Hand-over after yesterday's visit to the customer's product team.

They are a consumer brand that sells household appliances and has them made under contract. They want a round floor robot that vacuums and mops a furnished flat by itself, for owners with pets and little time. Volume is 100,000 a year, one version.

What they need:
- It runs under furniture with 110 mm of clearance and turns on the spot in a 400 mm gap. With an empty bin it weighs at most 4 kg.
- It finds its way in the dark, under beds too.
- The fan gives 5,000 Pa. The bin takes 420 ml of dust, about 0.2 kg.
- It cleans along skirting boards, and corners to within 25 mm.
- It drives at 0.25 m/s and runs 50 minutes at full power on a new battery.
- It crosses sills of 18 mm, stops at stairs and feels furniture that it touches.
- No wet cloth on carpet.
- The owner empties and cleans it without tools.
- One run a day for three years, about 1,000 hours, among hair, grit and splashes.
- IEC 60335-1 and 60335-2-2.

It must fit their existing station, into which it backs by an infrared beacon. The station gives 20 V, 2 A on two contacts 32 mm wide, on the centre line, 57 and 67 mm above the floor. It empties the bin through a nozzle 20 mm square, 39 mm up and 27.5 mm left of centre. It also wets and washes the cloths, so the robot carries no water. Its wash tray can still be drawn to suit us.

The maker is a contract appliance factory with press, plastics and machine shops, an electronics line and final assembly. Around it are the usual suppliers of castings, forgings, tube, sheet metal, powder metal, rubber, textiles, springs, fasteners, motors and optics.

---

## What the floor and the station ask

I plan for 3.4 kg, or 33.4 N, plus 2 N of dust. Three cases size the running gear: a pull of a fifth of the weight on carpet, an 18 mm sill, and a pad or brush that jams. The station fixes the rear: contacts and nozzle lie there, so nothing of the bumper may.

## Who gets the middle

| Choice | Taken | Weighed against it | Why that loses |
|---|---|---|---|
| Finding the way | Lidar in a turret, top at 99.5 mm | Camera in the deck, about 18 mm lower | Sees nothing under a dark bed; the height is allowed |
| Mopping | Two counter-rotating discs of 130 mm | One dragged cloth | Rubs at driving speed, 0.3 m/s; a disc's rim does π × 0.13 × 3 = 1.2 m/s |
| Wheel motor | On the arm's pivot, 56 mm ahead of the wheel | On the wheel's axis | The motor is 31 mm long; bin bay and wheel well leave about 15 mm |
| Bin | Amidships, lifts out upward | Drawer at the rear | Mop drives, fan and nozzle need that room |

The main brush lies 16 mm ahead of the axle, between the wheels. The battery lies across the nose and balances fan, lidar and mop drives at the back.

## Keeping the wheels loaded

Each pad is pressed down by a spring: k = 70,000 × 0.6⁴ / (8 × 6³ × 7) = 0.75 N/mm, squeezed by 4.1 mm, so 3.1 N. Over the ±2 mm float that is 1.6 to 4.6 N. Holder and cloth add about 0.6 N of their own weight, so each pad stands on the floor with 3.7 N. The pads lie 95 mm behind the axle and the caster touches 131 mm ahead. With the centre of mass over the axle, the caster carries 7.4 × 95 / 131 = 5.4 N and each wheel (33.4 − 7.4 − 5.4) / 2 = 10.3 N.

Each wheel trails on an arm that swings 30°, a drop of 55.9 × sin 30° = 28 mm. Its tension spring has 0.376 N/mm and is stretched by 37.9 mm, so it pulls with 14.2 N. At the tyre that is 14.2 × 33.8 / 55.9 = 8.6 N. The weight of wheel and arm adds about 0.6 N. The sum of 9.2 N is less than the wheel's load, so at rest the arm lies on its upper stop and the ride height is fixed. At full drop 7.4 × 33.8 / 48.4 = 5.2 N remains. Because the pivot is ahead, each newton of thrust adds 35 / 55.9 = 0.6 N to what an arm presses down, so the body lifts off the stops at a pull of (10.3 − 9.2) / 0.6 = 1.8 N per wheel.

## Four kinds of drive

| Axis | Needs | Has |
|---|---|---|
| Wheel, 80 rpm | 0.2 × 33.4 / 2 × 0.035 = 0.12 N m, 1.0 W | 2 W motor, 50.2:1 |
| Mop disc, 180 rpm | 3.7 N × friction 1.0 × 0.045 m = 0.17 N m; 0.23 N m at the top of the float | 5 W motor, same gears, 0.16 N m rated, 0.5 peak: too little for steady work on a grippy floor. It needs a softer pad spring or a stronger motor, whose heating is to be tested |
| Main brush, 1,300 rpm | 0.06 N m, 8.2 W | 12 W motor, 6.7:1 |
| Side brush, 180 rpm | 0.03 N m, 0.6 W | 1.5 W motor, 25:1 |

With the pads off, a wheel carries about 16 N and slips at about 0.9 × 16 × 0.035 = 0.5 N m, before the drive's peak of 0.6. Even that peak puts only 0.6 / 0.0172 = 35 N on the last mesh: 35 / (0.8 × 5.3 × 0.3) = 28 MPa in the PA6 pinion, which yields at about 40 when moist. Mop spindles take side knocks, so they run in two 6801 ball bearings above a lip seal. The wheel axles run in sintered bushes.

## One bin with two exits

Air rises from the brush through a chimney of 14 × 58 mm, past a rubber flap into the bin, through mesh and an 80 × 38 mm pleated filter, and under the fan. It leaves through the right-hand vents. The station sucks through a second flap near the bin's floor. A frame round the brush floats 3 mm, so that its edge can stay close to the floor.

## Walls, stairs and carpet

The bumper covers the front half and gives 4 mm. Pegs in V-shaped windows turn a knock on the flank into a stroke backward and across, which trips the switch on that side. Four infrared sensors watch for edges, three in front and one in the tail. The middle one in front lies 161 − 131 = 30 mm ahead of the caster's contact, so stopping from 0.29 m/s takes 0.29² / (2 × 0.03) = 1.4 m/s², plus reaction time. An ultrasonic sensor finds carpet. I leave out a pad lift: with pads on, the robot keeps off carpet.

## Pieces and processes

At 100,000 a year, moulds and press tools are the normal case.

| Pieces | Material | Process | What it asks |
|---|---|---|---|
| Chassis, turret guard | PC-ABS | Injection moulding | Chassis rooms open straight up or down |
| Shell, walls, lid, housings, ducts, most gear cases | ABS | Injection moulding | About 2 mm walls, draft; slides for windows and vents |
| Battery cover | ABS V0 | Injection moulding | Flat plate |
| Bin and its lid | Clear ABS | Injection moulding | Slides for filter seat and hinge holes |
| Gears | Acetal against PA6 | Injection moulding | Gates off running faces; slides for the groove in the side brush's shaft |
| Motor pinions, 6 | 42CrMo4 | Metal injection moulding | Bores reamed |
| Wheel axles, caster stem | C10C | Cold heading | Steps and rolled knurls |
| Tyres; side brush | TPE; TPU | Moulded over wheel; over bristles | |
| Roller sleeve; rub strip | NR; EPDM | Rubber moulding | |
| Flaps, gaskets, cloths | EPDM, foam, fabric | Die cutting | Flat shapes |
| Leaf springs; contacts | 301 steel; phosphor bronze | Stamping | Bend radii |
| Window, button; caster fork, mop plungers; caster roller, roller cap, side brush's gear case | PC; PA6; acetal | Injection moulding | |
| Coil springs | 304 wire | Coiling | |
| Two circuit boards | FR4 | Reflow soldering | |

Large mouldings shrink unevenly, so the upper shell's screws and its three locating posts sit in slots with 0.5 mm of play each way.

I buy the motors, fan, lidar, battery pack, sensors, switches, filter, bearings and bushes. The fan is brushless, for its 25,000 rpm.

## Leads, assembly and service

The main board lies flat above the battery with sockets along its edges. Most leads to the rear run round the outside of the wheel housings. Floor sensors and caster go into the chassis from below, the exhaust duct from the side. The rest comes from above: wheel arms, housings and springs, mop and brush drives, other ducts, fan, front sensor, board. The leads of the key board and bin sensor have loops, so they are plugged in while the top is held clear. Nine screws from below close it; rear wall and bumper follow. Battery, roller, brush guard, side brush and pads go in from below.

For cleaning, the guard unsnaps, the roller shifts 7 mm out of its socket and drops out. The side brush pulls off: a bead in its soft hub sits in a groove round the shaft.

## Check against the brief

| Target | Verdict |
|---|---|
| 110 mm clearance | Met: 99.5 mm |
| 400 mm gap | Met: the pads' outer edges sweep a circle of 361 mm; the side brush reaches further, but bends |
| 4 kg | Met by estimate: 3.4 kg |
| Works in the dark | Met: the lidar brings its own light |
| 5,000 Pa | Missed by the sum: at 25,000 rpm the fan's 50 mm wheel gives at most 1.2 × 65.4² = 5,100 Pa, and slip between its nine blades leaves about 1 − 0.63 × π / 9 = 0.78 of that, 4,000 Pa, before the losses in casing and ducts; 20,000 rpm would give at most 1.2 × 52.4² = 3,300 Pa. Blades 10.1 mm wide, which take 40 W at 20,000 rpm, would take 40 × 1.25³ = 78 W; at 8.5 mm they take about 78 × 8.5 / 10.1 = 66 W and still move as much air as the wider ones at 20,000 rpm. For 66 / 14.4 = 4.6 A the fan has a 10 A plug and leads to match, as the next smaller plug is rated for 3 A. The wheel must turn at 30,000 rpm, for 0.78 × 1.2 × 78.5² = 5,800 Pa. To stay at 66 W, its blades may then be only 10.1 × 66 / (40 × 1.5³) = 4.9 mm wide, and move about three tenths less air than now; to be tested, with the other losses |
| 420 ml | Missed: 2,760 mm² × 164 mm = 452 ml, less filter and finger wells, leaves about 395 ml. Bin and bay must be 10 mm longer, which adds 2,760 mm² × 10 mm = 28 ml and only just suffices, so the volume is to be measured; the screw towers and the mop gearboxes' ears beside them must make way |
| Skirting boards; corners to 25 mm | Met for sweeping, with the right side to the wall: the bristles touch it, and leave 177 × √2 − 231 = 19 mm in a corner. Missed for mopping |
| 0.25 m/s | Met: π × 0.07 × 80 / 60 = 0.29 m/s |
| 50 minutes | Not shown: the sum passes by only 4%, on estimates, and if the fan keeps to its 66 W. The draw is to be measured; if it is higher, the pack needs more capacity. With 36 W for all else the robot takes 102 W. The pack has cells of 3.4 Ah, 98 Wh; at 3.5 A each they yield about a tenth less, and 88 Wh / 102 W = 52 minutes. Cells of 2.6 Ah would give 75 Wh / 102 W = 44 minutes at best |
| 18 mm sill | Missed on a square edge that both wheels meet at once; other sills to be tested |
| Stairs, contact | To be tested, for stairs ahead and behind |
| Dry carpet | By avoidance; to be tested. The one sensor lies 106 mm left of centre, so carpet on the right must be mapped beforehand, or needs a second sensor. Carpets are vacuumed with the pads off. The owner has to remove them, so doing such a flat by itself is missed: that takes a pad lift, or would the buyer accept the handling? |
| No tools | Bin, filter, brush roller and pads: met. Side brush: met by a snap fit, where a screw would ask for a screwdriver; its pull is to be tested. Caster roller: its pin is prised out; by hand, to be tested |
| 1,000 hours | To be tested among hair, grit and splashes, brushed motors and the wheel axles' unsealed bushes first. Three years make 1,095 charges, and such cells usually last about 500: the pack needs longer-lived cells or a planned replacement |
| IEC 60335 | To be tested |
| Station | Contacts and port lie at the given places; docking to be tested. The wash tray is still to be drawn round the two pads |

Weak spots, all still open:
- **Sill.** Belly, caster fork and brush guard have ramps. But a square 18 mm edge met by both wheels at once asks a grip of 30.6 / 17 = 1.8, more than rubber gives. Tread blocks may help, but the controller takes such a sill at a slant, one wheel first. If that fails in tests, would the buyer accept bevelled sills only?
- **Reversing.** The robot may only back over ground that it has just covered, and without tight curves. Once lifted or slipping, it can misjudge that ground, and without a sensor behind it could fall down a stair onto someone. So an infrared sensor in the middle of the tail, 21 mm clear of the wet pads, looks for edges 161 mm behind the axle. The centre of mass follows the line that this sensor has seen, and stopping at 1.4 m/s² takes only 30 mm. An edge more than 54° aslant drops a wheel before the sensor sees it; the wheel's switch then stops the drives, with the centre of mass still 115 × sin 54° = 93 mm from the edge. Both are to be tested.
- **Light build.** Below (2 × 9.2 + 7.4 + 5.4) / 9.81 = 3.2 kg, the arms leave their upper stops even at rest, and the pads lose pressure. The same happens with the centre of mass more than 2 × (10.3 − 9.2) × 131 / 33.4 = 8.6 mm ahead of the axle. Mass and balance must be worked out piece by piece, and the wheel springs made softer if either falls short.
- **Spring hooks.** They see 16 × 14.2 × 6.2 / (π × 0.8³) = 880 MPa before the curvature is counted, near the usual limit for this wire. The stress must be worked out with the curvature and for repeated swings; if it is too high, the spring needs thicker wire.
- **Mopped width.** The discs leave 2 mm between them, which overlapping tracks cover. They also end 175 − 131 = 44 mm short of a wall. Along skirting boards the controller swings the tail to the wall, where the pads reach out 361 / 2 = 180 mm; this takes time. In a corner they still end 175 × √2 − 180 = 67 mm short; would the buyer accept sweeping alone there?

The model below still lacks the longer bin, the faster, narrower fan wheel and the change to the mop drives. I won't release it before all three are put right, the open points above are settled, and the tail's edge sensor, the fan with its battery, the side brush's snap fit and the controller's two manoeuvres are tested.

design.py (build123d, millimetres) builds the pieces and their assembly, and ends with product, the parts list, where each made piece names the folder of its shop programs. Its other words: bodies: what moves as one, the first standing still; joins: how the copies of a body hold; joints: a tree, each at 0 in the pose drawn; stops: copies that meet at the end of a range; couples: gears, screws, belts and cables; rolls: how it runs on the floor; springs: their two ends; cables: drawn only; order: each copy with the way it comes from, and how far; show: about six seconds of the product at work; along: threaded on before the wire is fixed; bends: pressed aside as the other moves; limbs: a latch, tab or flap that bends as part of its piece; yearly: how many are made in a year; spec: the ratings, loads, sizes and flows of such a product; drives: what moves each axis; tools: tool points with their payload. Part 1 of 4:

FILE: design.py
"""Round robot vacuum with a lidar turret and two spinning mop pads. x is forward, y left, z up."""

from functools import cache
from math import acos, asin, atan2, cos, degrees, hypot, pi, radians, sin, sqrt, tan

from build123d import *


# Mouldings and their screws
WALL, FLOOR, DRAFT, LEAST_DRAFT, GRIP = 2.0, 2.5, 1.0, 0.55, 2.8
PILOT, CLEAR, BOSS = 2.3, 3.2, 6.4  # for 2.9 thread-forming screws
SMALL_PILOT, SMALL_CLEAR, SMALL_BOSS = 1.75, 2.4, 5.0  # for 2.2 thread-forming screws
BUSH_PRESS, BEARING_PRESS, JOURNAL_PRESS = 0.08, 0.09, 0.06  # each bush and bearing is also shut in between two shoulders
CORNER_R, RUN_OUT = 1.0, 0.02  # inside corners between walls
GATE_SINK = 0.8  # a flat at an edge gate keeps its vestige off the next piece
SHUT_OFF, BLADE_TAPER = 4.0, 3.2  # the lean of steel that shuts on steel, and of the blades that form barbs and hooks
SHRINK_PLAY = 0.5  # how far a screw or post may lie off its place, each way along its slot
SIDES = (1, -1)  # left, right

# Side wall, the same section on bumper and rear wall
BODY_R, WALL_Z, WALL_LEAN, SKIN = 173.5, 24.0, 2.8, 2.4
BLEND_Z, SHOULDER_R, SHOULDER_Z, RIM_R, RIM_Z, RIM_UNDER = 74.0, 169.5, 80.0, 163.5, 82.5, 79.3
BUMPER_X, BUMPER_END, BUMPER_Z, BUMPER_TRAVEL = 2.0, -5.0, 25.6, 4.0
STRIP_Z, STRIP_H, STRIP_T, STRIP_END, STRIP_RUN_OUT = 26.5, 9.0, 1.6, 0.0, 8.0
OVAL_W, OVAL_H, OVAL_Z = 36.0, 17.0, 53.0
REAR_END = -17.0
RETURN_TOP, RETURN_LEAN = 80.5, 3.0  # the inner edge of each end of the rear wall, on which the mould parts
VENT_AF, VENT_PITCH, VENT_Z, VENT_COLUMNS, VENT_ANGLE = 2.2, 5.8, 52.0, 33, 118.5
NOTCH_ANGLE = 142.0
LUG_R, LUG_TOP = 167.4, 32.5
BUMPER_LUGS, REAR_LUGS = (-80, -56, -15, 15, 56, 80), (-156, -112, 112, 156)
PEG_AT, PEG_D, BUMPER_SWAY, RETAINER_SEAT = (10.0, 164.6), 3.0, 1.3, 23.5
CONTACT_W, CONTACT_H, CONTACT_T, CONTACT_Z = 32.0, 5.0, 0.4, (57.0, 67.0)
BEACON_SCREWS, BEACON_Z, BEACON_WINDOW = [(-162.5, s * 10) for s in SIDES], 40.0, ((-7.0, 7.0), (42.0, 49.0))

# Top
DECK_R, DECK_Z = 166.0, 78.0
DECK_UNDER = DECK_Z - FLOOR
LID_R, LID_Z, LID_UNDER, SEAM_X, SEAM_GAP = 158.0, 81.0, 78.5, -106.0, 0.4
TURRET_X, TURRET_HOLE_R, TURRET_TOP, CAP_R, CAP_LEAN = -105.0, 41.0, 99.5, 31.5, 21.0
SLOT_Z, RING_R, RING_BORE_R, RING_Z, POST_W, POST_BLEND = 91.0, 39.3, 35.4, 81.5, 4.0, 2.0
PILL_X, PILL_L, PILL_W, PILL_Z, PILL_TRAVEL = 123.5, 35.0, 14.5, 82.3, 0.8
KEY_PITCH = 21.0
KEY_BOARD_Z, KEY_SCREW_PITCH, KEY_PAD_T = 69.0, 47.0, 2.0
HINGE_X, HINGE_Y, HINGE_Z, HINGE_W, LID_SWING = -115.0, 86.0, 75.5, 24.0, 94.5
NECK_R, LEG_W, LEG_ANGLE, STUB_D, HINGE_FOOT_X = (11.3, 15.7), 4.4, -117.5, 4.2, -78.0
STOP_T, STOP_LAND = 3.6, 4.0
TRAY_Z, TRAY_HALF, DEEP_WELL = 74.0, (40.5, 43.0), 10.0
TURRET_SCREWS = [(x, y) for x in (-33, 33) for y in (-36, 36)]
STOP_SCREWS = [[(SEAM_X - SEAM_GAP - SMALL_BOSS / 2 - 0.2, s * HINGE_Y + k * (HINGE_W / 2 + 5.2)) for k in SIDES] for s in SIDES]
TAIL_SCREWS = [(-134, s * 66) for s in SIDES]
PANEL_SCREWS = [*STOP_SCREWS[0], *STOP_SCREWS[1], *TAIL_SCREWS]
CATCH_AT, MAGNET_SEAT = (140.0, -40.0), 6.15  # for glued magnets of 6 mm
SKIRT_R, SKIRT_Z, SKIRT_X = 163.7, (34.5, 52.0, 63.0), (-3.0, 84.0)  # the wall behind the bumper
DECK_RIBS = [((25, -98), (25, 98)), *(((25, s * 75), (145, s * 75)) for s in SIDES), *(((100, s * 75), (100, s * 129)) for s in SIDES)]

# Chassis
BELLY_Z, BELLY_R, STEP_R, BELLY_SLOPE, LIP_Z, LIP_TOP = 12.0, 130.0, 160.5, 0.25, 23.4, 25.4
LIP_X, LIP_R = -1.6, 169.2
POD_R, POD_W, POD_Z, POD_ANGLES = 152.0, 16.0, 13.0, (56.5, 73.0)
TOWERS = [*((x, s * y) for x, y in ((-8, 153), (-144.5, 57), (128, 64), (-48.5, 94)) for s in SIDES), (114, 98)]
PILOT_TOWERS = TOWERS[:3]  # their collars are slotted toward the middle, and centre the upper shell however it has shrunk
TOWER_Z, TOWER_BORE, TOWER_WALL, COLLAR_H, COLLAR_W = 64.0, 6.6, 1.6, 2.0, 6.65
FLOOR_RIBS = [*(((44, y), (78, y)) for y in (-48, -20, 32)), *(((x, s * 50), (x, s * y)) for x, y in ((-68, 132), (-120, 88)) for s in SIDES),
              *(((-120, s * 86), (-68, s * 86)) for s in SIDES), ((-146, 27), (-68, 27)), ((-68, 6), (-68, 50)), ((-120, 6), (-120, 50))]
RIB_T, RIB_H = 1.4, 5.0
CLIFF_SENSORS = [(152.0, 61.0, 13.0), (152.0, -61.0, 13.0), (161.4, 0.0, 21.0), (161.4, 180.0, 21.0)]  # radius, bearing, height; the last one looks down behind the tail
CLIFF_SIZE, CLIFF_LEAD, PLUG_HOLE = (14.0, 7.0, 6.0), 4.4, (4.7, 5.6)  # the hole passes a three-way JST GH plug, 5 x 4.2
CARPET_AT, CARPET_Z, CARPET_D, CARPET_H = (92.0, 106.0), 14.5, 14.0, 10.0
BATTERY_AT, BATTERY_Z, BATTERY_L, BATTERY_W = (98.6, 8.0), 17.2, 135.0, 37.4  # eight 18650 cells
HATCH_Z, LEAD_BAY = 14.5, ((82.0, 107.0), (70.0, 87.0))  # the bay holds the pack's plug and the slack of its lead
HATCH_SCREWS = [(98.6, -66.5), (111.0, 80.5), (73.5, -35.0), (73.5, 20.0)]
BOARD_AT, BOARD_SIZE, BOARD_Z, BOARD_T = (86.0, 0.0), (92.0, 112.0), 61.0, 1.6
BOARD_SCREWS = [(56, -38), (56, 22), (112, -33), (112, 33)]
LEAF_X, LEAF_Z, LEAF_W, LEAF_T, LEAF_SCREWS = 150.0, 45.0, 10.0, 0.3, (26.0, 35.0)
LEAF_KINK, LEAF_ANGLE, LEAF_ARM, LEAF_FOOT = 42.0, 12.0, 30.0, 9.0
SWITCH_R, SWITCH_ANGLE, SWITCH_Z, SWITCH_PITCH = 158.3, 33.0, 33.0, 9.5  # subminiature microswitch
EYE_SCREWS, EYE_Z = [(146.5, 9.5), (146.5, -9.5)], 44.0
SPEAKER_AT, SPEAKER_Z, SPEAKER_TURN, SPEAKER_PITCH = (-104.0, 114.0), 40.0, 44.0, 42.0

# Gears: module, pinion teeth, wheel teeth
STAGE_1, STAGE_2, STAGE_3 = (0.5, 12, 48), (0.7, 12, 42), (0.8, 12, 43)
IDLER_TEETH, SOCKET_TEETH, SIDE_STAGE = 32, 20, (0.5, 12, 60)
SHIFT, BACKLASH, PIN_D = 0.3, 0.08, 2.0
OUTPUT_DISH, STEP_WEB_Z, GATE_STEP = 1.5, 5.8, 0.4  # the gates lie sunk, off the faces that run
FIRST_X = STAGE_1[0] * (STAGE_1[1] + STAGE_1[2]) / 2
SECOND_X = FIRST_X + STAGE_2[0] * (STAGE_2[1] + STAGE_2[2]) / 2
OUTPUT_X = SECOND_X + STAGE_3[0] * (STAGE_3[1] + STAGE_3[2]) / 2
IDLER_X = FIRST_X + STAGE_2[0] * (STAGE_2[1] + IDLER_TEETH) / 2
SOCKET_X = IDLER_X + STAGE_2[0] * (IDLER_TEETH + SOCKET_TEETH) / 2
SIDE_STEP = SIDE_STAGE[0] * (SIDE_STAGE[1] + SIDE_STAGE[2]) / 2

# Gear cases, z from the motor's face
CASE_JOINT, CASE_TOP, EAR_T = 9.0, 15.5, 2.5
GEAR_LOW, GEAR_MID, GEAR_HIGH, PIN_Z = 2.8, 8.6, 12.6, 0.9
FACE_370, FACE_385 = (2.0, 6.2, 17.0, 3.0), (2.3, 10.0, 16.0, 2.5)  # motor faces: shaft, boss, pitch and thread of the two holes; the 500 has that of the 370
TRAIN_HULL = [(0, 0, 15.0), (OUTPUT_X, 0, 21.0)]
TRAIN_EARS = [(16, 19.6), (16, -19.6), (70, 19.3), (70, -19.3)]
TRAIN_PINS = [(FIRST_X, 0), (SECOND_X, 0)]
BRUSH_HULL = [(0, 0, 15.0), (IDLER_X, 0, 14.8), (SOCKET_X, 0, 10.2)]
BRUSH_EARS = [(-13, 12.5), (16, 17.7), (16, -17.7)]
BRUSH_PINS = [(FIRST_X, 0), (IDLER_X, 0)]
SIDE_HULL = [(0, 0, 14.0), (SIDE_STEP, 0, 18.3), (SIDE_STEP, SIDE_STEP, 18.3)]
SIDE_EARS = [(-17, -9), (31.5, -17.5), (8.5, 37.7)]

# Drive wheels
WHEEL_D, WHEEL_W, RIM_D, TRACK, ARM_DROP = 70.0, 20.0, 62.0, 230.0, 30.0
AXLE_Z, ARM_Y = WHEEL_D / 2, TRACK / 2 + WHEEL_W / 2 + 1
WELL_X, WELL_Y, ROOF_Z = (-39.0, 72.0), (103.5, 143.5), 61.0
WELL_SCREWS = [(-46.5, 110), (-30, 150), (79.5, 123)]
LEVER_L, LEVER_W, LEVER_T, LEVER_LEAN, LEVER_ROOT_R = 35.0, 7.0, 3.5, 15.0, 12.0
HOOK_X = -14.0
SPRING_Y, SPRING_Z = ARM_Y + CASE_JOINT + LEVER_T / 2, AXLE_Z + LEVER_L * cos(radians(LEVER_LEAN))
LEVER_X = OUTPUT_X + LEVER_L * sin(radians(LEVER_LEAN))
DROP_SWITCH_AT, FENCE_X, FENCE_Y = (56.0, 124.7), (-35.0, 62.0), 141.4
CASTER_X, CASTER_TRAIL, ROLLER_D, ROLLER_W, SOCKET_Z, CASTER_PIN_SEAT = 139.0, 8.0, 18.0, 14.0, 25.0, 2.92
FORK_R, FORK_Z, SKID_ANGLE = 16.5, 18.6, 47.0

# Main brush
BRUSH_X, BRUSH_D, BRUSH_END, BRUSH_L, BRUSH_TWIST = 16.0, 42.0, 71.5, 158.0, 60.0
BRISTLE_BITE, BLADE_BITE, SQUARE_AF, SQUARE_L = 1.0, 0.1, 7.0, 6.8  # how far the floor bends bristles and blades; the square that drives the roller
BRUSH_Z, TUNNEL_R, TUNNEL_Y = BRUSH_D / 2 - BRISTLE_BITE, 22.0, (-99.0, 72.0)
BRUSH_BOX_Y, BRUSH_BOX_RISE, SLEEVE_D, SLEEVE_Z = 74.2, 28.0, 26.0, (5.0, BRUSH_L - 3)
BRUSH_MOTOR = (BRUSH_X + SOCKET_X * cos(radians(BRUSH_BOX_RISE)), BRUSH_Z + SOCKET_X * sin(radians(BRUSH_BOX_RISE)))
FOOT_REACH, FOOT_Y, FOOT_DRAFT, CRADLE_Y, ARCH_R = 20.4, (67.0, 58.0), 0.55, (43.0, 67.0), 5.5
GUARD_Z, GUARD_TOP, FRAME_FLOAT, FRAME_Y = 8.0, 9.6, 3.0, (BRUSH_END - BRUSH_L - 0.7, 67.5)
LATCHES = [(-15.0, 93.0, -1), (-15.0, -93.0, -1), (50.0, -58.0, 1), (50.0, 5.0, 1)]  # x, y, the way the barb points
LATCH_Z, LATCH_W = 22.0, 7.0

# Side brush
SIDE_R, SIDE_BEARING, SIDE_ARM, SIDE_REACH, SIDE_POSE = 150.0, -47.5, 50.0, 81.0, -44.0
SIDE_HUB_Z, SIDE_DOME_Z = 10.1, 13.6
SIDE_BOX_Z, SIDE_BOX_TURN = 43.5, -10.0

# Mops
MOP_X, MOP_Y, PAD_D, PAD_T = -95.0, 66.0, 130.0, 5.0
MOP_BOX_Z, MOP_BOX_TURN, MOP_FLOAT, STEM_AF, STEM_R, STEM_TOP = 36.0, 60.0, 2.0, 8.0, 0.6, 24.0
MOP_MOUNTS = [(-19.5, 0), (OUTPUT_X + 25.3, 0)]

# Bin and air path
BAY_X, BAY_Y, BAY_Z, BAY_LEAN, SLOPE = (-60.0, 10.0), 85.0, 19.0, 1.5, 46.0  # the sloped floor lies on z = x + SLOPE
BIN_WALL, BIN_RIM, BIN_JOINT, BIN_TOP = 1.8, 74.3, 75.0, 77.0  # the lid's 1 mm gasket is squeezed between rim and joint
BIN_PIN_AT, BIN_PIN_X, BIN_SWING = (-88.0, 71.8), (-35.0, -15.0), 105.0  # the hinge of the bin's lid: y, z
CLASP_X, CLASP_Y, CLASP_Z, CLASP_W, CLASP_T, CLASP_BITE = -25.0, 85.5, 60.0, 14.0, 1.4, 0.8
CHIMNEY_X, CHIMNEY_Y, CHIMNEY_DEPTH = (-9.0, 5.0), 29.0, 1.5
BIN_LUGS, LUG_D = [(-42, s * 60) for s in SIDES], 4.0
FILTER_Y, FILTER_Z, INTAKE_Y, INTAKE_Z = (-74.0, 6.0), (29.0, 67.0), (-66.0, 3.0), (25.0, 55.0)
PORT_Y, PORT_Z, DOCK_Y, DOCK_Z, DUCT_Z = (16.5, 38.5), (22.5, 50.0), (17.5, 37.5), (28.5, 49.0), 38.0  # the emptying duct at the bin, and at the rear wall
FAN_AT, FAN_Z, FAN_R, FAN_H, FAN_EAR_R, FAN_EARS = (-116.0, -19.0), 39.0, 32.0, 16.0, 35.5, (25, 180, 335)
OUTLET_TURN, OUTLET_OFFSET, OUTLET_REACH = -70.0, 22.0, 37.0
PLENUM_Z, PLENUM_TOP, PLENUM_HALF, PLENUM_WING = 24.0, 37.0, 19.5, (-77.0, -69.0)  # the wing's rear wall: x at its root and at its tip
PLENUM_SCREWS = [(-72.0, 10.5), (-122.0, 10.5), (-136.0, -43.0)]
DUCT_SCREWS = [(-146.0, 10.0), (-146.0, 44.0)]
LIDAR_Z, HEAD_R, HEAD_TOP, BELT_Z, LIDAR_MOTOR_Y, PULLEY_R = 61.0, 29.0, 95.0, 68.0, 54.0, (25.0, 5.0)
HALL_AT = (-40.0, 68.0)  # y, z


# Outlines
def polar(r, angle, about=(0, 0)):
    return about[0] + r * cos(radians(angle)), about[1] + r * sin(radians(angle))


def rise(angle):
    return tan(radians(angle))


def plate(x, y, r=0.0, grow=0.0):
    """A rectangle over two spans, with round corners."""
    w, h, r = abs(x[1] - x[0]) + 2 * grow, abs(y[1] - y[0]) + 2 * grow, r and r + grow
    with BuildSketch() as sketch:
        with Locations((sum(x) / 2, sum(y) / 2)):
            RectangleRounded(w, h, r) if r > 0 else Rectangle(w, h)
    return sketch.face()


def about(centre, size):
    return centre - size / 2, centre + size / 2


def disc(d, at=(0, 0)):
    return Pos(*at) * Face(Wire.make_circle(d / 2))


def upward(face):
    return face if face.normal_at().Z > 0 else Face(Wire([edge.reversed() for edge in face.outer_wire().order_edges()][::-1]))


def polygon(points, r=0.0):
    with BuildSketch() as sketch:
        turn = sum(a[0] * b[1] - a[1] * b[0] for a, b in zip(points, [*points[1:], points[0]]))
        Polygon(*(points if turn > 0 else points[::-1]), align=None)
        if r:
            fillet(sketch.vertices(), r)
    return sketch.face()


def eased(points, corner, r=CORNER_R):
    """A polygon with one of its corners rounded."""
    face = polygon(points)
    return face.fillet_2d(r, face.vertices().sort_by_distance((*points[corner], 0))[:1])


def hexagon(across):
    return polygon([polar(across / sqrt(3), 60 * k) for k in range(6)])


def hull(circles, grow=0.0):
    """The belt line round circles (x, y, r), which are listed anticlockwise."""
    circles = [(x, y, r + grow) for x, y, r in circles]
    pairs = list(zip(circles, circles[1:] + circles[:1]))
    normals = [degrees(atan2(b[1] - a[1], b[0] - a[0]) - acos((a[2] - b[2]) / hypot(b[0] - a[0], b[1] - a[1]))) for a, b in pairs]
    edges = []
    for k, (a, b) in enumerate(pairs):
        start, sweep = normals[k - 1], (normals[k] - normals[k - 1]) % 360
        edges.append(Edge.make_three_point_arc(*(polar(a[2], start + f * sweep, a) for f in (0, 0.5, 1))))
        edges.append(Edge.make_line(polar(a[2], normals[k], a), polar(b[2], normals[k], b)))
    return Face(Wire(edges))


def slot(a, b, width):
    return hull([(*a, width / 2), (*b, width / 2)])


def long_hole(at, width, angle=0.0):
    """A slot that takes up the shrinkage of a moulding along this bearing."""
    return slot(polar(-SHRINK_PLAY, angle, at), polar(SHRINK_PLAY, angle, at), width)


def radial_hole(at, width):
    return long_hole(at, width, degrees(atan2(at[1], at[0])))


def teeth(module, count, shift):
    """An involute spur gear of 20 degrees, with a tooth on the x axis."""
    pressure, pitch = radians(20), module * count / 2
    base, tip, root = pitch * cos(pressure), pitch + module * (0.95 + shift), pitch - module * (1.25 - shift)
    involute = lambda a: tan(a) - a
    half = lambda r: degrees((pi / 2 + 2 * shift * tan(pressure) - BACKLASH) / count + involute(pressure) - involute(acos(min(base / r, 1))))
    foot, edges = max(root, base), []
    flank = (root if foot - root < 0.25 * module else foot, (foot + tip) / 2, tip)
    for k in range(count):
        mid, following = 360 * k / count, 360 * (k + 1) / count
        up, down = [polar(r, mid - half(r)) for r in flank], [polar(r, mid + half(r)) for r in flank[::-1]]
        edges += [Edge.make_line(polar(root, mid - half(root)), up[0])] if flank[0] > root else []
        edges += [Edge.make_three_point_arc(*up), Edge.make_line(up[2], down[0]), Edge.make_three_point_arc(*down)]
        edges += [Edge.make_line(down[2], polar(root, mid + half(root)))] if flank[0] > root else []
        edges.append(Edge.make_line(polar(root, mid + half(root)), polar(root, following - half(root))))
    return Face(Wire(edges))


# Bodies that features are made from
def prism(face, z0, z1, draft=DRAFT):
    """The outline at z0, drawn to z1 and narrowing by the draft."""
    way = Vector(0, 0, abs(z1 - z0))
    solid = Solid.extrude_taper(upward(face), way, draft) if draft else Solid.extrude(face, way)
    return Pos(0, 0, z0) * (solid if z1 > z0 else solid.mirror(Plane.XY))


def cone(d0, d1, z0, z1, at=(0, 0)):
    foot = Plane((*at, z0), x_dir=(1, 0, 0), z_dir=(0, 0, 1 if z1 > z0 else -1))
    return Solid.make_cylinder(d0 / 2, abs(z1 - z0), foot) if d0 == d1 else Solid.make_cone(d0 / 2, d1 / 2, abs(z1 - z0), foot)


def post(d, z0, z1, at=(0, 0), draft=DRAFT):
    """A drafted post from its root z0 to its tip z1, where it measures d."""
    return cone(d + 2 * abs(z1 - z0) * rise(draft), d, z0, z1, at)


def block(x, y, z):
    return Solid.make_box(abs(x[1] - x[0]), abs(y[1] - y[0]), abs(z[1] - z[0]), Plane((min(x), min(y), min(z))))


def spun(section, start=0.0, sweep=360.0):
    """A section of (r, z), turned about z."""
    face = section if isinstance(section, Face) else polygon(section)
    return Rot(0, 0, start) * Solid.revolve(Plane.XZ * face, sweep, Axis.Z)


def along_y(face, y0, y1, draft=0.0):
    """An outline of (x, z), drawn from y0 to y1."""
    return Plane.XZ * prism(face, -y0, -y1, draft)


def along_x(face, x0, x1, draft=0.0):
    """An outline of (y, z), drawn from x0 to x1."""
    return Plane.YZ * prism(face, x0, x1, draft)


def rounded(body, way, r=CORNER_R):
    """The body, with the edges round its top (1) or its bottom (-1) rounded."""
    return body.fillet(r, body.faces().sort_by(Axis.Z)[-1 if way > 0 else 0].edges())


def sharp_edges(body):
    """The edges at which two faces meet at an angle."""
    def kinked(edge):
        first, second = (face.normal_at(edge @ 0.5) for face in body.faces() if edge in face.edges())
        return first.get_angle(second) > 10
    return body.edges().filter_by(kinked)


def footed(body, floor, r=CORNER_R):
    """What stands out of a floor, with a fillet all round its root."""
    both = floor.fuse(body)
    return both.fillet(r, new_edges(floor, body, combined=both)).cut(floor)


def level(z, way):
    """The floor of what stands on (1) or hangs from (-1) this level; its fillets run out just inside the wall."""
    return block((-200, 200), (-200, 200), (z - way * RUN_OUT, z - way * 30))


def collar(at, d, opening, root, tip):
    """A ring that takes the end of a post, with a lead-in at its tip."""
    lead = prism(Face(opening.outer_wire().offset_2d(0.4)), tip, tip + (0.7 if root > tip else -0.7), 35)
    return cone(d, d - 0.1, root, tip, at).cut(prism(opening, root, tip, 0), lead)


# Features of the part that is being built
def pad(face, z0, z1, draft=DRAFT):
    add(prism(face, z0, z1, draft))


def pocket(face, z0, z1, draft=DRAFT):
    add(prism(face, z0, z1, draft), mode=Mode.SUBTRACT)


def bosses(points, d, z0, z1, draft=DRAFT):
    add([post(d, z0, z1, at, draft) for at in points])


def holes(points, d, z0, z1, draft=0.0):
    add([post(d, z0, z1, at, draft) for at in points], mode=Mode.SUBTRACT)


def cut(*tools):
    add(list(tools), mode=Mode.SUBTRACT)


def lead_ins(points, d, z, way, size=0.3):
    """Chamfers at the mouths of holes that run from z the given way."""
    cut(*(cone(d + 2 * size, d - size, z, z + way * 1.5 * size, at) for at in points))


def bores(points, d, mouth, floor):
    """Straight bores, each with its lead-in."""
    holes(points, d, mouth, floor)
    lead_ins(points, d, mouth, 1 if floor > mouth else -1)


def seats(points, d, mouth, floor, draft=LEAST_DRAFT, lead=0.3):
    """Seats for what is pressed in: a lead-in, a drafted length, and a straight grip at the floor."""
    way, open_for = 1 if floor > mouth else -1, abs(floor - mouth) - GRIP
    wide = d / 2 + (open_for - lead) * rise(draft)
    seat = spun([(0, mouth), (wide + lead, mouth), (wide, mouth + way * lead), (d / 2, mouth + way * open_for), (d / 2, floor), (0, floor)])
    cut(*(Pos(*at) * seat for at in points))


def pilot(d, mouth, floor, at):
    """The drafted hole for a thread-forming screw, which measures d 3 mm in."""
    return cone(d + 6 * rise(LEAST_DRAFT), d - 2 * (abs(floor - mouth) - 3) * rise(LEAST_DRAFT), mouth, floor, at)


def pilots(points, d, mouth, floor):
    cut(*(pilot(d, mouth, floor, at) for at in points))


def ribs(lines, root, tip):
    """Ribs between pairs of points, along x or y."""
    add([prism(plate((a[0], b[0]), (a[1], b[1]), 0, RIB_T / 2), root, tip) for a, b in lines])


CENTRE = [(0, 0)]


# Where the drives lie
def frame(origin, x_dir, z_dir):
    return Location(Plane(origin, x_dir=x_dir, z_dir=z_dir))


def plan(place, points):
    return [tuple((place * Pos(*p)).position)[:2] for p in points]


def motor_holes(face=FACE_370):
    return [(0, s * face[2] / 2) for s in SIDES]


SIDE_AT = polar(SIDE_R, SIDE_BEARING)
ARM = [frame((OUTPUT_X, s * ARM_Y, AXLE_Z), (-1, 0, 0), (0, s, 0)) for s in SIDES]
MOP_BOX = [frame((MOP_X, s * MOP_Y, MOP_BOX_Z), polar(-1, s * MOP_BOX_TURN), (0, 0, -1)) * Pos(-OUTPUT_X, 0) for s in SIDES]
BRUSH_BOX = frame((BRUSH_MOTOR[0], BRUSH_BOX_Y, BRUSH_MOTOR[1]), (-cos(radians(BRUSH_BOX_RISE)), 0, -sin(radians(BRUSH_BOX_RISE))), (0, 1, 0))
SIDE_BOX = frame((*SIDE_AT, SIDE_BOX_Z), polar(1, SIDE_BOX_TURN), (0, 0, -1)) * Pos(-SIDE_STEP, -SIDE_STEP)
ROLLER = frame((BRUSH_X, BRUSH_END, BRUSH_Z), (1, 0, 0), (0, -1, 0))
OUTLET = Pos(*FAN_AT, FAN_Z + FAN_H / 2) * Rot(0, 0, OUTLET_TURN) * Pos(0, -OUTLET_OFFSET) * Location(Plane.YZ)
CLIFFS = [Pos(*polar(r, a), z) * Rot(0, 0, a - 90 if a > 0 else a + 90) for r, a, z in CLIFF_SENSORS]
BUMPER_SWITCHES = [Pos(*polar(SWITCH_R, s * SWITCH_ANGLE), SWITCH_Z) * Rot(0, 0, s * SWITCH_ANGLE - 90) for s in SIDES]
SPEAKER = Pos(*SPEAKER_AT, SPEAKER_Z) * Rot(0, 0, SPEAKER_TURN)
SWITCH_HOLES = [(s * SWITCH_PITCH / 2, 0) for s in SIDES]
SPEAKER_HOLES = [(s * SPEAKER_PITCH / 2, 0) for s in SIDES]
KEY_SCREWS = [(PILL_X + s * KEY_SCREW_PITCH / 2, 0) for s in SIDES]
FOOT_POSTS = [(BRUSH_MOTOR[0] - FOOT_REACH, y, BRUSH_MOTOR[1] + (BRUSH_BOX_Y - y) * rise(FOOT_DRAFT)) for y in FOOT_Y]
FAN_SCREWS = [polar(FAN_EAR_R, a, FAN_AT) for a in FAN_EARS]
RETAINER_SCREWS = [polar(LUG_R, a) for a in BUMPER_LUGS]
REAR_SCREWS = [polar(LUG_R, a) for a in REAR_LUGS]
LEAF_POSTS = [(LEAF_X - 6.5, s * y, LEAF_Z - s * LEAF_FOOT - (s < 0) * LEAF_T) for s in SIDES for y in LEAF_SCREWS]


# Side walls
def wall_r(z):
    return BODY_R - (z - WALL_Z) * rise(WALL_LEAN)


def wall_section(z0, skin=SKIN):
    """The wall with its shoulder and the sloped rim that laps the deck."""
    with BuildSketch() as sketch:
        with BuildLine():
            Line((wall_r(z0), z0), (wall_r(BLEND_Z), BLEND_Z))
            TangentArc((wall_r(BLEND_Z), BLEND_Z), (SHOULDER_R, SHOULDER_Z), tangent=(-rise(WALL_LEAN), 1))
            Polyline((SHOULDER_R, SHOULDER_Z), (RIM_R + 0.6, RIM_Z), (RIM_R, RIM_Z - 0.4), (RIM_R - 0.1, RIM_UNDER), (wall_r(DECK_Z) - SKIN - 0.5, DECK_Z + 0.2),
                     (wall_r(BLEND_Z) - skin, BLEND_Z), (wall_r(z0) - skin, z0), (wall_r(z0), z0))
        make_face()
    return sketch.face()


def wall_room(t=0.0):
    """What lies inside the wall, grown by t."""
    return cone(2 * (wall_r(10) - SKIN + t), 2 * (wall_r(BLEND_Z) - SKIN + t), 10, BLEND_Z)


def over_lug():
    """The room above a screw lug, whose top falls inward."""
    return Pos(LUG_R, 0, LUG_TOP) * Rot(0, -3, 0) * block((-20, 10), (-25, 25), (0, 60))


def lugs(angles, z0):
    """Screw lugs on the inside of a wall; a lifter forms the top of each."""
    lug = prism(slot((LUG_R, 0), (LUG_R + 4, 0), 5.6), LUG_TOP + 1, z0, 0.6).cut(over_lug()) & wall_room(1.0)
    add([Rot(0, 0, a) * lug for a in angles])
    pilots([polar(LUG_R, a) for a in angles], SMALL_PILOT, z0, LUG_TOP - 1.2)


@cache
def make_bumper():
    with BuildPart() as part:
        add(spun(wall_section(BUMPER_Z), -100, 200))
        add(prism(plate((BUMPER_END, 200), (-200, 200)), BUMPER_Z, 90, 0.6), mode=Mode.INTERSECT)
        lugs(BUMPER_LUGS, BUMPER_Z)
        cut(oval_reveal())
    return part.part


def oval_reveal():
    """The chamfered opening for the front sensor."""
    ends = [(wall_r(OVAL_Z) - 4.5, OVAL_W - 6.5, OVAL_H - 5.5), (wall_r(OVAL_Z) + 1, OVAL_W + 2, OVAL_H + 1.2)]
    return Solid.make_loft([(Plane.YZ.offset(x) * slot((-(w - h) / 2, OVAL_Z), ((w - h) / 2, OVAL_Z), h)).outer_wire() for x, w, h in ends])


@cache
def make_window():
    with BuildPart() as part:
        add(spun([(wall_r(z) - SKIN - t, z) for z, t in ((40, 0), (66, 0), (66, 1.5), (40, 1.5))], -15, 30))
        add(along_x(plate(about(0, OVAL_W + 6), about(OVAL_Z, OVAL_H + 5), 6), 160, 180), mode=Mode.INTERSECT)
    return part.part


@cache
def make_rub_strip():
    low, high, reach = STRIP_Z, STRIP_Z + STRIP_H, 90 - degrees(asin(STRIP_END / BODY_R))
    with BuildPart() as part:
        add(spun([(wall_r(low), low), (wall_r(low) + STRIP_T, low), (wall_r(high) + STRIP_T, high - 0.6), (wall_r(high) + STRIP_T - 0.6, high), (wall_r(high), high)], -reach, 2 * reach))
        tip = wall_r(STRIP_Z + STRIP_H / 2) + STRIP_T / 2
        cut(*(Pos(STRIP_END, s * tip, STRIP_Z + STRIP_H / 2) * Rot(s * WALL_LEAN, 0, 0) * prism(polygon([(-1, 0), (0, 0), (STRIP_RUN_OUT, s * STRIP_T / 2), (-1, s * 2)]), -6, 6, 0) for s in SIDES))
    return part.part


@cache
def make_retainer():
    """The skirt under the bumper: it hooks under the chassis lip, and its pegs ride in the lip's windows."""
    top, foot = wall_r(BUMPER_Z), 21.0
    with BuildPart() as part:
        add(spun([(163, foot), (170.6, foot), (172.2, foot + 1.5), (top - 0.05, BUMPER_Z - 0.8), (top, BUMPER_Z), (top - 2.2, BUMPER_Z), (top - 2.8, LIP_Z - 0.2), (163, LIP_Z - 0.2)], -91, 182))
        add([Rot(0, 0, a) * prism(slot((LUG_R, 0), (LUG_R + 1.2, 0), 7.4), foot + 1, BUMPER_Z) for a in BUMPER_LUGS])
        bosses([(PEG_AT[0], s * PEG_AT[1]) for s in SIDES], PEG_D, foot + 1, LIP_TOP, 0)
        pocket(plate((160, CLIFF_SENSORS[2][0] + CLIFF_SIZE[1] / 2 + BUMPER_TRAVEL - BUMPER_X + 0.5), about(0, CLIFF_SIZE[0] + 4), 1), foot, LIP_Z, 0)  # clears the front cliff sensor
        holes(RETAINER_SCREWS, 4.8, foot, RETAINER_SEAT)
        holes(RETAINER_SCREWS, SMALL_CLEAR, foot, BUMPER_Z)
    return part.part


def vent_holes(side, across=VENT_AF):
    """A honeycomb of holes in a patch with round corners; all run along y."""
    last, found = VENT_COLUMNS - 1, []
    for column in range(VENT_COLUMNS):
        count = {0: 5, 1: 6}.get(min(column, last - column), 7 - column % 2)
        found += [((column - last / 2) * VENT_PITCH / 2, VENT_Z + (k - (count - 1) / 2) * VENT_PITCH) for k in range(count)]
    pins = []
    for along, z in found:
        angle = VENT_ANGLE + degrees(asin(along / BODY_R))
        x, y = polar(wall_r(z), angle)
        cell = [(x + u * sin(radians(angle)), z + v) for u, v in (polar(across / sqrt(3), 30 + 60 * k) for k in range(6))]
        pins.append(along_y(polygon(cell), side * (y + 1.2), side * (y - 5), DRAFT))
    return pins


def wall_end(inset=0.0):
    """What lies behind the slanted ends of the rear wall."""
    x, y = REAR_END - inset * sqrt(2), BODY_R - 1
    return prism(polygon([(-200, -y - 20), (x - 20, -y - 20), (x + 20, 20 - y), (x + 20, y - 20), (x - 20, y + 20), (-200, y + 20)]), WALL_Z - 1, 90, 0.6)


def return_r(z):
    """The inner edge of the rear wall's slanted ends."""
    return RIM_R + 0.2 + (RETURN_TOP - z) * rise(RETURN_LEAN)


def contact_place(z):
    return Pos(-wall_r(z) - 0.3, 0, z) * Rot(0, WALL_LEAN, 0)


def rear_wall_body(skin=SKIN):
    """The rear wall without its vents."""
    with BuildPart() as part:
        add(spun(wall_section(WALL_Z, skin), 85, 190))
        returns = spun([(return_r(LIP_TOP + 0.2), LIP_TOP + 0.2), (wall_r(WALL_Z) - 1, LIP_TOP + 0.2), (wall_r(79) - 1.6, 79), (RIM_R + 1, RETURN_TOP), (return_r(RETURN_TOP), RETURN_TOP)], 85, 190)
        add(returns.cut(wall_end(SKIN)))
        add(wall_end(), mode=Mode.INTERSECT)
        middle = (LIP_TOP + BLEND_Z) / 2
        fillet([part.edges().sort_by_distance((REAR_END - 2 * SKIN, s * (wall_r(middle) - 2 * SKIN), middle)).filter_by(lambda edge: edge.length > 40)[0] for s in SIDES], 2 * CORNER_R)
        cut(*(along_y(polygon([(-16, RIM_Z + 0.5), (-5, RIM_Z + 0.5), (-5, DECK_Z - 1)]), s * 150, s * 180) for s in SIDES))
        lugs(REAR_LUGS, LIP_TOP)
        cut(*(Rot(0, 0, s * NOTCH_ANGLE) * block((RIM_R - 1, RIM_R + 1.5), (-3, 3), (DECK_Z, RIM_UNDER + 1.4)) for s in SIDES))
        add([contact_place(z) * along_x(plate(about(0, CONTACT_W + 5), about(0, CONTACT_H + 3), 1), 1.8, 0, WALL_LEAN + DRAFT) for z in CONTACT_Z])
        cut(*(block((-BODY_R, -RIM_R), (s * (CONTACT_W / 2 - 1.15), s * (CONTACT_W / 2 + 0.3)), about(z - 0.1, 4.2)) for z in CONTACT_Z for s in SIDES))
        cut(Solid.make_loft([(Plane.YZ.offset(x) * plate(DOCK_Y, DOCK_Z, 3, grow)).outer_wire() for x, grow in ((-174, 1.6), (-163, -1.1))], ruled=True))  # the emptying port, flared for the station's nozzle
        cut(along_x(plate(*BEACON_WINDOW, 3), -160, -180))
    return part.part


@cache
def make_rear_wall():
    with BuildPart() as part:
        add(rear_wall_body())
        cut(*vent_holes(-1))
        cut(*vent_holes(1))
    return part.part


# Top
def pill(grow=0.0):
    return slot((PILL_X - (PILL_L - PILL_W) / 2, 0), (PILL_X + (PILL_L - PILL_W) / 2, 0), PILL_W + 2 * grow)


def top_disc():
    """Lid and rear panel as one disc, with a bead under its edge and the turret's opening."""
    with BuildPart() as part:
        pad(disc(2 * LID_R), DECK_Z + 0.2, LID_Z)
        fillet(part.edges().sort_by(Axis.Z)[-1], 0.9)
        holes(CENTRE, 2 * LID_R - 4, DECK_Z, LID_UNDER)
        bores([(TURRET_X, 0)], 2 * TURRET_HOLE_R, LID_Z, DECK_Z)
    return part.part


@cache
def make_lid():
    with BuildPart() as part:
        add(top_disc())
        cut(along_y(polygon([(-170, 70), (-170, 83), (SEAM_X, 83), (SEAM_X, LID_Z - 0.5), (SEAM_X + 7.5, 73), (SEAM_X + 7.5, 70)]), -170, 170))
        bosses([(135, 40), (60, 120), (60, -120)], 3, LID_UNDER, DECK_Z)  # feet
        bosses([(-22, s * 62) for s in SIDES], 3, LID_UNDER, BIN_TOP)  # keep the bin on its gasket
        add([prism(plate((HINGE_FOOT_X, HINGE_FOOT_X + 1.2), about(s * HINGE_Y, HINGE_W)), LID_UNDER, LID_UNDER - 1, 0) for s in SIDES])  # hinge locators
        bosses([CATCH_AT], 8.6, LID_UNDER, LID_UNDER - 2)
        bores([CATCH_AT], MAGNET_SEAT, LID_UNDER - 2, LID_UNDER)
        pocket(pill(0.6), DECK_Z, LID_Z, 0)
    return part.part


@cache
def make_lid_hinge():
    """A swan neck about its stubs, drawn along z; its leg stops under a rib of the rear panel."""
    (inner, outer), under = NECK_R, LID_UNDER - HINGE_Z
    half, root, toe = LEG_W / 2, under - 3.4, HINGE_FOOT_X - HINGE_X
    knee, crook = polar(outer - half, LEG_ANGLE), polar(inner, LEG_ANGLE + degrees(asin(half / inner)))
    heel, instep = (sqrt(inner**2 - under**2), under), (sqrt(outer**2 - root**2), root)
    with BuildSketch() as neck:
        with BuildLine():
            hub = ThreePointArc(*(polar(half, LEG_ANGLE + a) for a in (90, 180, 270)))
            bend = ThreePointArc(*(polar(half, LEG_ANGLE + a, knee) for a in (-90, -45, 0)))
            Line(hub @ 1, bend @ 0)
            RadiusArc(bend @ 1, instep, -outer)
            Polyline(instep, (toe, under - 1.5), (toe, under), heel)
            RadiusArc(heel, crook, inner)
            Line(crook, hub @ 0)
        make_face()
        fillet([neck.vertices().sort_by_distance((*corner, 0))[0] for corner in (crook, instep)], 1.2)
    with BuildPart() as part:
        for way in SIDES:
            pad(neck.face(), 0, way * HINGE_W / 2, 0.6)
            bosses(CENTRE, STUB_D, way * HINGE_W / 2, way * (HINGE_W / 2 + 3), 0)
    return part.part


def lid_stop(screws):
    """The rib between two screws of the rear panel; two sloped lands, next to the screws, take the leg of the open lid's hinge."""
    swung, front = LEG_ANGLE + LID_SWING, SEAM_X - SEAM_GAP - 0.05
    under = lambda x: HINGE_Z + (x - HINGE_X) * rise(swung) + (LEG_W / 2 + 0.02) / cos(radians(swung))
    section = [(front - STOP_T, LID_UNDER), (front - STOP_T + 0.1, under(front - STOP_T + 0.1)), (front - 0.1, under(front - 0.1)), (front, LID_UNDER)]
    ends = [y for _, y in screws]
    relief = polygon([(front + 1, 70), (front + 1, under(front + 1) + 0.3), (front - 5, under(front - 5) + 0.3), (front - 5, 70)])
    return along_y(polygon(section), *ends).cut(along_y(relief, *about(sum(ends) / 2, HINGE_W - 2 * STOP_LAND)))


@cache
def make_rear_panel():
    with BuildPart() as part:
        add(top_disc())
        cut(block((SEAM_X - SEAM_GAP, 170), (-170, 170), (70, 90)))
        bosses(PANEL_SCREWS, SMALL_BOSS, LID_UNDER, TRAY_Z)
        add([lid_stop(pair) for pair in STOP_SCREWS])
        pilots(PANEL_SCREWS, SMALL_PILOT, TRAY_Z, LID_Z - 1.4)
        add([block(about(HINGE_X, 3.4), about(s * HINGE_Y + k * (HINGE_W / 2 + 2), 2), (HINGE_Z + STUB_D / 2 + 0.2, LID_UNDER)) for s in SIDES for k in SIDES])  # keep the hinge stubs down
    return part.part


def tray(grow=0.0):
    return plate(about(0, 2 * TRAY_HALF[0]), about(0, 2 * TRAY_HALF[1]), 7, grow)


@cache
def make_turret_guard():
    """The lidar's cap on three posts, with the ring and flange that carry it."""
    r = lambda z: CAP_R + (TURRET_TOP - z) * rise(CAP_LEAN)
    bore = r(SLOT_Z) + 0.3
    with BuildPart() as part:
        add(spun(eased([(0, TURRET_TOP), (r(TURRET_TOP), TURRET_TOP), (r(SLOT_Z), SLOT_Z), (r(SLOT_Z) - 2.2, SLOT_Z), (r(TURRET_TOP - WALL) - 2.2, TURRET_TOP - WALL), (0, TURRET_TOP - WALL)], 4)))
        fillet(part.edges().filter_by(GeomType.CIRCLE).sort_by(Axis.Z)[-1], 1.2)
        cut(spun([(29.6, TURRET_TOP + 0.1), (30, TURRET_TOP - 0.2), (30.4, TURRET_TOP + 0.1)]))
        inner_leg = prism(plate((30.8, bore - 0.2), about(0, POST_W + 0.1)), SLOT_Z + 5, RING_Z - 1, 0.6)
        outer_leg = prism(plate((bore - 0.6, 42), about(0, POST_W + 0.2)), RING_Z - 1.5, SLOT_Z + 1, 0.6)
        legs = inner_leg.fuse(outer_leg) & cone(2 * r(RING_Z - 2) - 0.1, 2 * r(TURRET_TOP) - 0.1, RING_Z - 2, TURRET_TOP)
        half = POST_W / 2 + POST_BLEND
        haunch = plate(about(0, 2 * half), (SLOT_Z - POST_BLEND, SLOT_Z + 0.5)).cut(*(disc(2 * POST_BLEND + 0.2, (s * (half + 0.1), SLOT_Z - POST_BLEND - 0.05)) for s in SIDES))
        blends = along_x(haunch, 30, 36) & spun([(r(SLOT_Z) - 2, SLOT_Z - 3), (r(SLOT_Z) - 0.4, SLOT_Z - 3), (r(SLOT_Z) - 0.3, SLOT_Z + 1), (r(SLOT_Z) - 2.2, SLOT_Z + 1)])
        add([Rot(0, 0, 120 * k) * body for k in range(3) for body in (legs, blends)])
        with BuildSketch(mode=Mode.PRIVATE) as bead:
            add(eased([(RING_BORE_R + 0.1, TRAY_Z), (RING_R + 3, TRAY_Z), (RING_R + 3, TRAY_Z + WALL - RUN_OUT), (RING_R + 0.07, TRAY_Z + WALL - RUN_OUT), (RING_R, RING_Z), (RING_BORE_R, RING_Z)], 3))
            fillet(bead.vertices().sort_by_distance((RING_R, RING_Z, 0))[0], 1.2)
        add(spun(bead.face()) & prism(tray(-0.4), TRAY_Z, RING_Z, 0))
        add(prism(tray(-0.4), TRAY_Z, TRAY_Z + WALL, 0).cut(cone(2 * bore + 2, 2 * bore + 2, 70, 80)))
        cut(block(about(0, 2 * TRAY_HALF[0]), about(TRAY_HALF[1], 2 * GATE_SINK), (TRAY_Z, RING_Z)))  # sinks the gate
        holes(TURRET_SCREWS, CLEAR, TRAY_Z, TRAY_Z + WALL)
    return part.part


KEY_TOP = KEY_BOARD_Z + BOARD_T + 2.5
KEYS = [(PILL_X + s * KEY_PITCH / 2, 0) for s in SIDES]


@cache
def make_button():
    with BuildPart() as part:
        pad(pill(), DECK_UNDER, PILL_Z)
        fillet(part.faces().sort_by(Axis.Z)[-1].edges(), 0.5)
        pad(pill(1.5), DECK_UNDER - 1.2, DECK_UNDER, 0)
        cut(rounded(prism(pill(-1.6), DECK_UNDER - 1.2, PILL_Z - 1.6), 1, 0.8))
        bosses(KEYS, 3.2, PILL_Z - 1.6, KEY_TOP + KEY_PAD_T)
        bosses([(PILL_X, s * (PILL_W / 2 - 0.1)) for s in SIDES], 2.4, DECK_UNDER - 1.2, KEY_BOARD_Z + BOARD_T + PILL_TRAVEL)  # stop on the key board
    return part.part


@cache
def make_key_pad():
    """It gives the keys their overtravel; the lamp shines through its hole."""
    with BuildPart() as part:
        pad(slot(*KEYS, 10), 0, KEY_PAD_T, 0)
        holes([(PILL_X, 0)], 4, 0, KEY_PAD_T)
    return part.part


def bay(grow=0.0, rear=0.0):
    """The bin bay, narrowing downward, with the floor that slopes over the brush tunnel."""
    body = prism(plate((BAY_X[0] + rear, BAY_X[1]), (-BAY_Y, BAY_Y), 6, grow), DECK_Z, BAY_Z - grow, BAY_LEAN)
    return round_floor(body.cut(under_slope(grow)), CORNER_R + grow)


def round_floor(body, r):
    """Bay or bin, with the edges round its level and its sloped floor rounded."""
    return body.fillet(r, body.edges().filter_by(lambda edge: edge.bounding_box().max.Z < DECK_Z - 1))


def under_slope(depth):
    """All that lies more than depth beneath the sloped floor."""
    z = SLOPE - depth * sqrt(2)
    return along_y(polygon([(-50, z - 50), (40, z - 50), (40, z + 40)]), -100, 100)


def on_slope(depth):
    """The plane so far beneath the sloped floor, with its origin over the chimney."""
    return Pos(sum(CHIMNEY_X) / 2 - 2.6, 0, sum(CHIMNEY_X) / 2 - 2.6 + SLOPE) * Rot(0, -45, 0) * Pos(0, 0, -depth)


def on_bay_wall(x):
    """The leaning plane x ahead of the bay's rear wall, in (y, z), facing forward."""
    return Pos(BAY_X[0] + x, 0, DECK_Z) * Rot(0, -BAY_LEAN, 0) * Pos(0, 0, -DECK_Z) * Location(Plane.YZ)

def shell_hollows(t):
    """The sunken parts of the upper shell: as they are inside at t = 0, outside at t = WALL."""
    return [bay(t), Pos(TURRET_X, 0) * prism(tray(t), DECK_Z, TRAY_Z - t),
            *(rounded(prism(plate((HINGE_X - 9.3, -93), about(s * HINGE_Y, HINGE_W + 1.2), 1.2, t), DECK_Z, HINGE_Z - NECK_R[1] - 0.8 - 0.8 * t), -1, 0.8 + 0.8 * t) for s in SIDES),
            *(prism(plate((-100, HINGE_FOOT_X + 2), about(s * HINGE_Y, HINGE_W + 2), 1, t), DECK_Z, LID_UNDER - 3.8 - 0.8 * t) for s in SIDES),
            *(prism(plate(about(CLASP_X, 23), (s * (BAY_Y - 5), y), 1, t), DECK_Z, z - t) for s, y, z in ((1, CLASP_Y + CLASP_T + 2, CLASP_Z - 4.5), (-1, BIN_PIN_AT[0] - 5.6, BIN_PIN_AT[1] - 5))),
            *(prism(plate(about(HINGE_X, STUB_D + 0.3), about(s * HINGE_Y, HINGE_W + 7), 0, 0.75 * t), DECK_Z, HINGE_Z - STUB_D / 2 - 0.1 - t, 0.6) for s in SIDES),
            *(prism(slot(*pair, 5.8 + 1.5 * t), DECK_Z, TRAY_Z - 0.75 * t) for pair in STOP_SCREWS),
            *(post(5.4 + 1.5 * t, DECK_Z, TRAY_Z - 0.75 * t, at) for at in TAIL_SCREWS),
            post(9.6 + 2 * t, DECK_Z, LID_UNDER - 2.2 - 1.9 * t, CATCH_AT)]


def skirt():
    """It hangs from the deck behind the bumper, and steps up over the switches and the front sensor."""
    tip = (DECK_UNDER - SKIRT_Z[0]) * rise(0.6)
    inner, outer = about(SKIRT_R, 2.6)
    hoop = spun(eased([(inner - 3, DECK_Z - 1), (inner - 3, DECK_UNDER), (inner, DECK_UNDER), (inner + tip, SKIRT_Z[0]), (outer - tip, SKIRT_Z[0]), (outer, DECK_UNDER), (outer, DECK_Z - 1)], 2), -95, 190)
    gaps = [((-40, SKIRT_X[0]), 180, DECK_Z), ((SKIRT_X[1], 180), 180, SKIRT_Z[1]), ((150, 180), 19, SKIRT_Z[2])]
    return hoop.cut(*(prism(plate(x, (-y, y)), SKIRT_Z[0] - 1, z) for x, y, z in gaps))


BAY_WINDOWS = [(INTAKE_Y, INTAKE_Z, 3), (PORT_Y, PORT_Z, 1.5)]


@cache
def make_upper_shell():
    with BuildPart() as part:
        pad(disc(2 * DECK_R), DECK_UNDER, DECK_Z, 0)
        cut(*(block((-34, SKIRT_X[0] - 1.5), (s * (RIM_R - 0.5), s * 170), (70, 80)) for s in SIDES))
        deck, (bay_wall, tray_wall, *wells) = level(DECK_UNDER, -1), shell_hollows(WALL)
        add([skirt(), footed(bay_wall, deck), tray_wall, *(footed(wall, deck) if wall.bounding_box().size.Z > DEEP_WELL else wall for wall in wells)])
        ribs(DECK_RIBS, DECK_UNDER, DECK_UNDER - 2.5)
        add([footed(post(BOSS, DECK_Z, TOWER_Z, at), deck) for at in TOWERS])
        bosses(KEY_SCREWS, SMALL_BOSS, DECK_UNDER, KEY_BOARD_Z + BOARD_T)
        cut(*shell_hollows(0))
        pilots(TOWERS, PILOT, TOWER_Z, DECK_UNDER + 0.5)
        pilots(KEY_SCREWS, SMALL_PILOT, KEY_BOARD_Z + BOARD_T, DECK_UNDER + 0.8)
        bores([CATCH_AT], MAGNET_SEAT, LID_UNDER - 2.2, LID_UNDER - 4.2)
        holes(PANEL_SCREWS, SMALL_CLEAR, 70, TRAY_Z)
        holes(BIN_LUGS, LUG_D + 0.2, BAY_Z, BAY_Z - WALL)
        holes([(TURRET_X, 0)], 2 * HEAD_R + 4, 70, TRAY_Z)
        holes([(TURRET_X + x, y) for x, y in TURRET_SCREWS], CLEAR, 70, TRAY_Z)
        pocket(pill(0.25), DECK_UNDER, DECK_Z, 0)
        pocket(plate((CHIMNEY_X[0] - 8.5, CHIMNEY_X[1] + 3.8), about(0, 2 * CHIMNEY_Y + 13), 2), 20, 60, 0)
        cut(*(along_x(plate(*spans), BAY_X[0] - 4, BAY_X[0] + 3) for spans in BAY_WINDOWS))
    return part.part


# Chassis
def belly_z(r):
    return BELLY_Z + max(r - BELLY_R, 0) * BELLY_SLOPE


def pod(side, t):
    """The blister that carries a cliff sensor ahead of each wheel."""
    with BuildSketch() as sketch:
        Circle(POD_R + POD_W / 2 - t)
        Circle(POD_R - POD_W / 2 + t, mode=Mode.SUBTRACT)
        add(polygon([(0, 0), *(polar(2 * POD_R, side * (a + k * degrees(t / POD_R))) for a, k in zip(POD_ANGLES, SIDES))]), mode=Mode.INTERSECT)
        fillet(sketch.vertices(), 4.5 - t)
    with BuildPart() as part:
        pad(sketch.face(), LIP_Z + 0.5, POD_Z + t, 4)
        if t < 1:
            fillet(part.faces().sort_by(Axis.Z)[0].edges(), 2)
    return part.part


@cache
def bowl(t, top):
    """The filled form of the chassis, t inside its outer skin."""
    step = STEP_R - t
    section = [(0, BELLY_Z + t), (BELLY_R, BELLY_Z + t), (step, belly_z(step) + t), (step + (top - 20) * rise(DRAFT), top), (0, top)]
    body = spun(eased(section, 2) if t == FLOOR else section)
    dome = Pos(*SIDE_AT) * spun([(0, SIDE_DOME_Z + t), *((r - t * k, SIDE_DOME_Z + z + t) for r, z, k in ((10.5, 0, 0.15), (16, 1.4, 0.3), (21.5, 3.8, 0.5), (25, 6.4, 0.7))), (25.1 - 0.7 * t, 23), (0, 23)])
    return body.fuse(dome & cone(2 * step - 2, 2 * step - 0.6, 10, 24), *(pod(s, t) for s in SIDES))


def well(side, grow=0.0, r=2.5):
    return plate(WELL_X, (side * WELL_Y[0], side * WELL_Y[1]), r, grow)


def tunnel(t, y):
    r = TUNNEL_R + t
    with BuildSketch() as section:
        with BuildLine():
            arch = ThreePointArc(*(polar(r, a, (BRUSH_X, BRUSH_Z)) for a in (2, 90, 178)))
            Polyline(arch @ 1, (BRUSH_X - r - 0.3, BELLY_Z), (BRUSH_X + r + 0.3, BELLY_Z), arch @ 0)
        make_face()
    body = along_y(section.face(), -110, 110) & prism(plate((-30, 60), y), BELLY_Z, 50, 0.6)
    return body if t else body.fillet(CORNER_R, body.edges().filter_by(lambda edge: edge.center().Z > BELLY_Z + 1 and edge.bounding_box().size.Y < 1))


def hatch(grow=0.0):
    """The cover over pack and lead bay, with an ear at each screw that lies outside it."""
    x, y = about(BATTERY_AT[0], BATTERY_W + 4.6), (BATTERY_AT[1] - BATTERY_L / 2 - 2.5, LEAD_BAY[1][1] + 2)
    corners = [(x[0] + 3, y[0] + 3), (x[1] - 3, y[0] + 3), (x[1] - 3, y[1] - 11), (x[1] - 11, y[1] - 3), (x[0] + 3, y[1] - 3)]
    ears = [(sx, sy) for sx, sy in HATCH_SCREWS if sx < x[0] or sy < y[0]]
    with BuildSketch() as sketch:
        add([hull([(*corner, 3) for corner in corners], grow), *(slot(at, (max(at[0], x[0] + 5), max(at[1], y[0] + 5)), 8 + 2 * grow) for at in ears)])
        fillet([v for v in sketch.vertices() if any(4.1 + grow < hypot(v.X - sx, v.Y - sy) < 9.2 for sx, sy in ears)], 3.2 - grow)
    return sketch.face()


def battery_well(t):
    """The pack's room and the lead bay."""
    rooms = ((about(BATTERY_AT[0], BATTERY_W + 1.4), about(BATTERY_AT[1], BATTERY_L + 2)), LEAD_BAY)
    return [rounded(prism(plate(*spans, 2, t), BELLY_Z, BATTERY_Z + BATTERY_W + t, 0.6), 1, CORNER_R + t / 2) for spans in rooms]


def round_hollows(t):
    """The caster's socket, the carpet sensor's pocket and the screw towers."""
    return [rounded(post(34.4 + 2 * t, BELLY_Z, SOCKET_Z + 1.25 * t, (CASTER_X, 0)), 1, CORNER_R + t / 2),
            post(CARPET_D + 0.2 + 1.6 * t, BELLY_Z, CARPET_Z + CARPET_H + t, CARPET_AT, 0.6),
            *(post(TOWER_BORE + 2 * TOWER_WALL * t / WALL, BELLY_Z, TOWER_Z - WALL + t, at, 0.6) for at in TOWERS)]


def chassis_hollows(t):
    """The rooms that open downward: as they are inside at t = 0, outside at t = WALL."""
    return [*low_hollows(t), *battery_well(t), *round_hollows(t)]
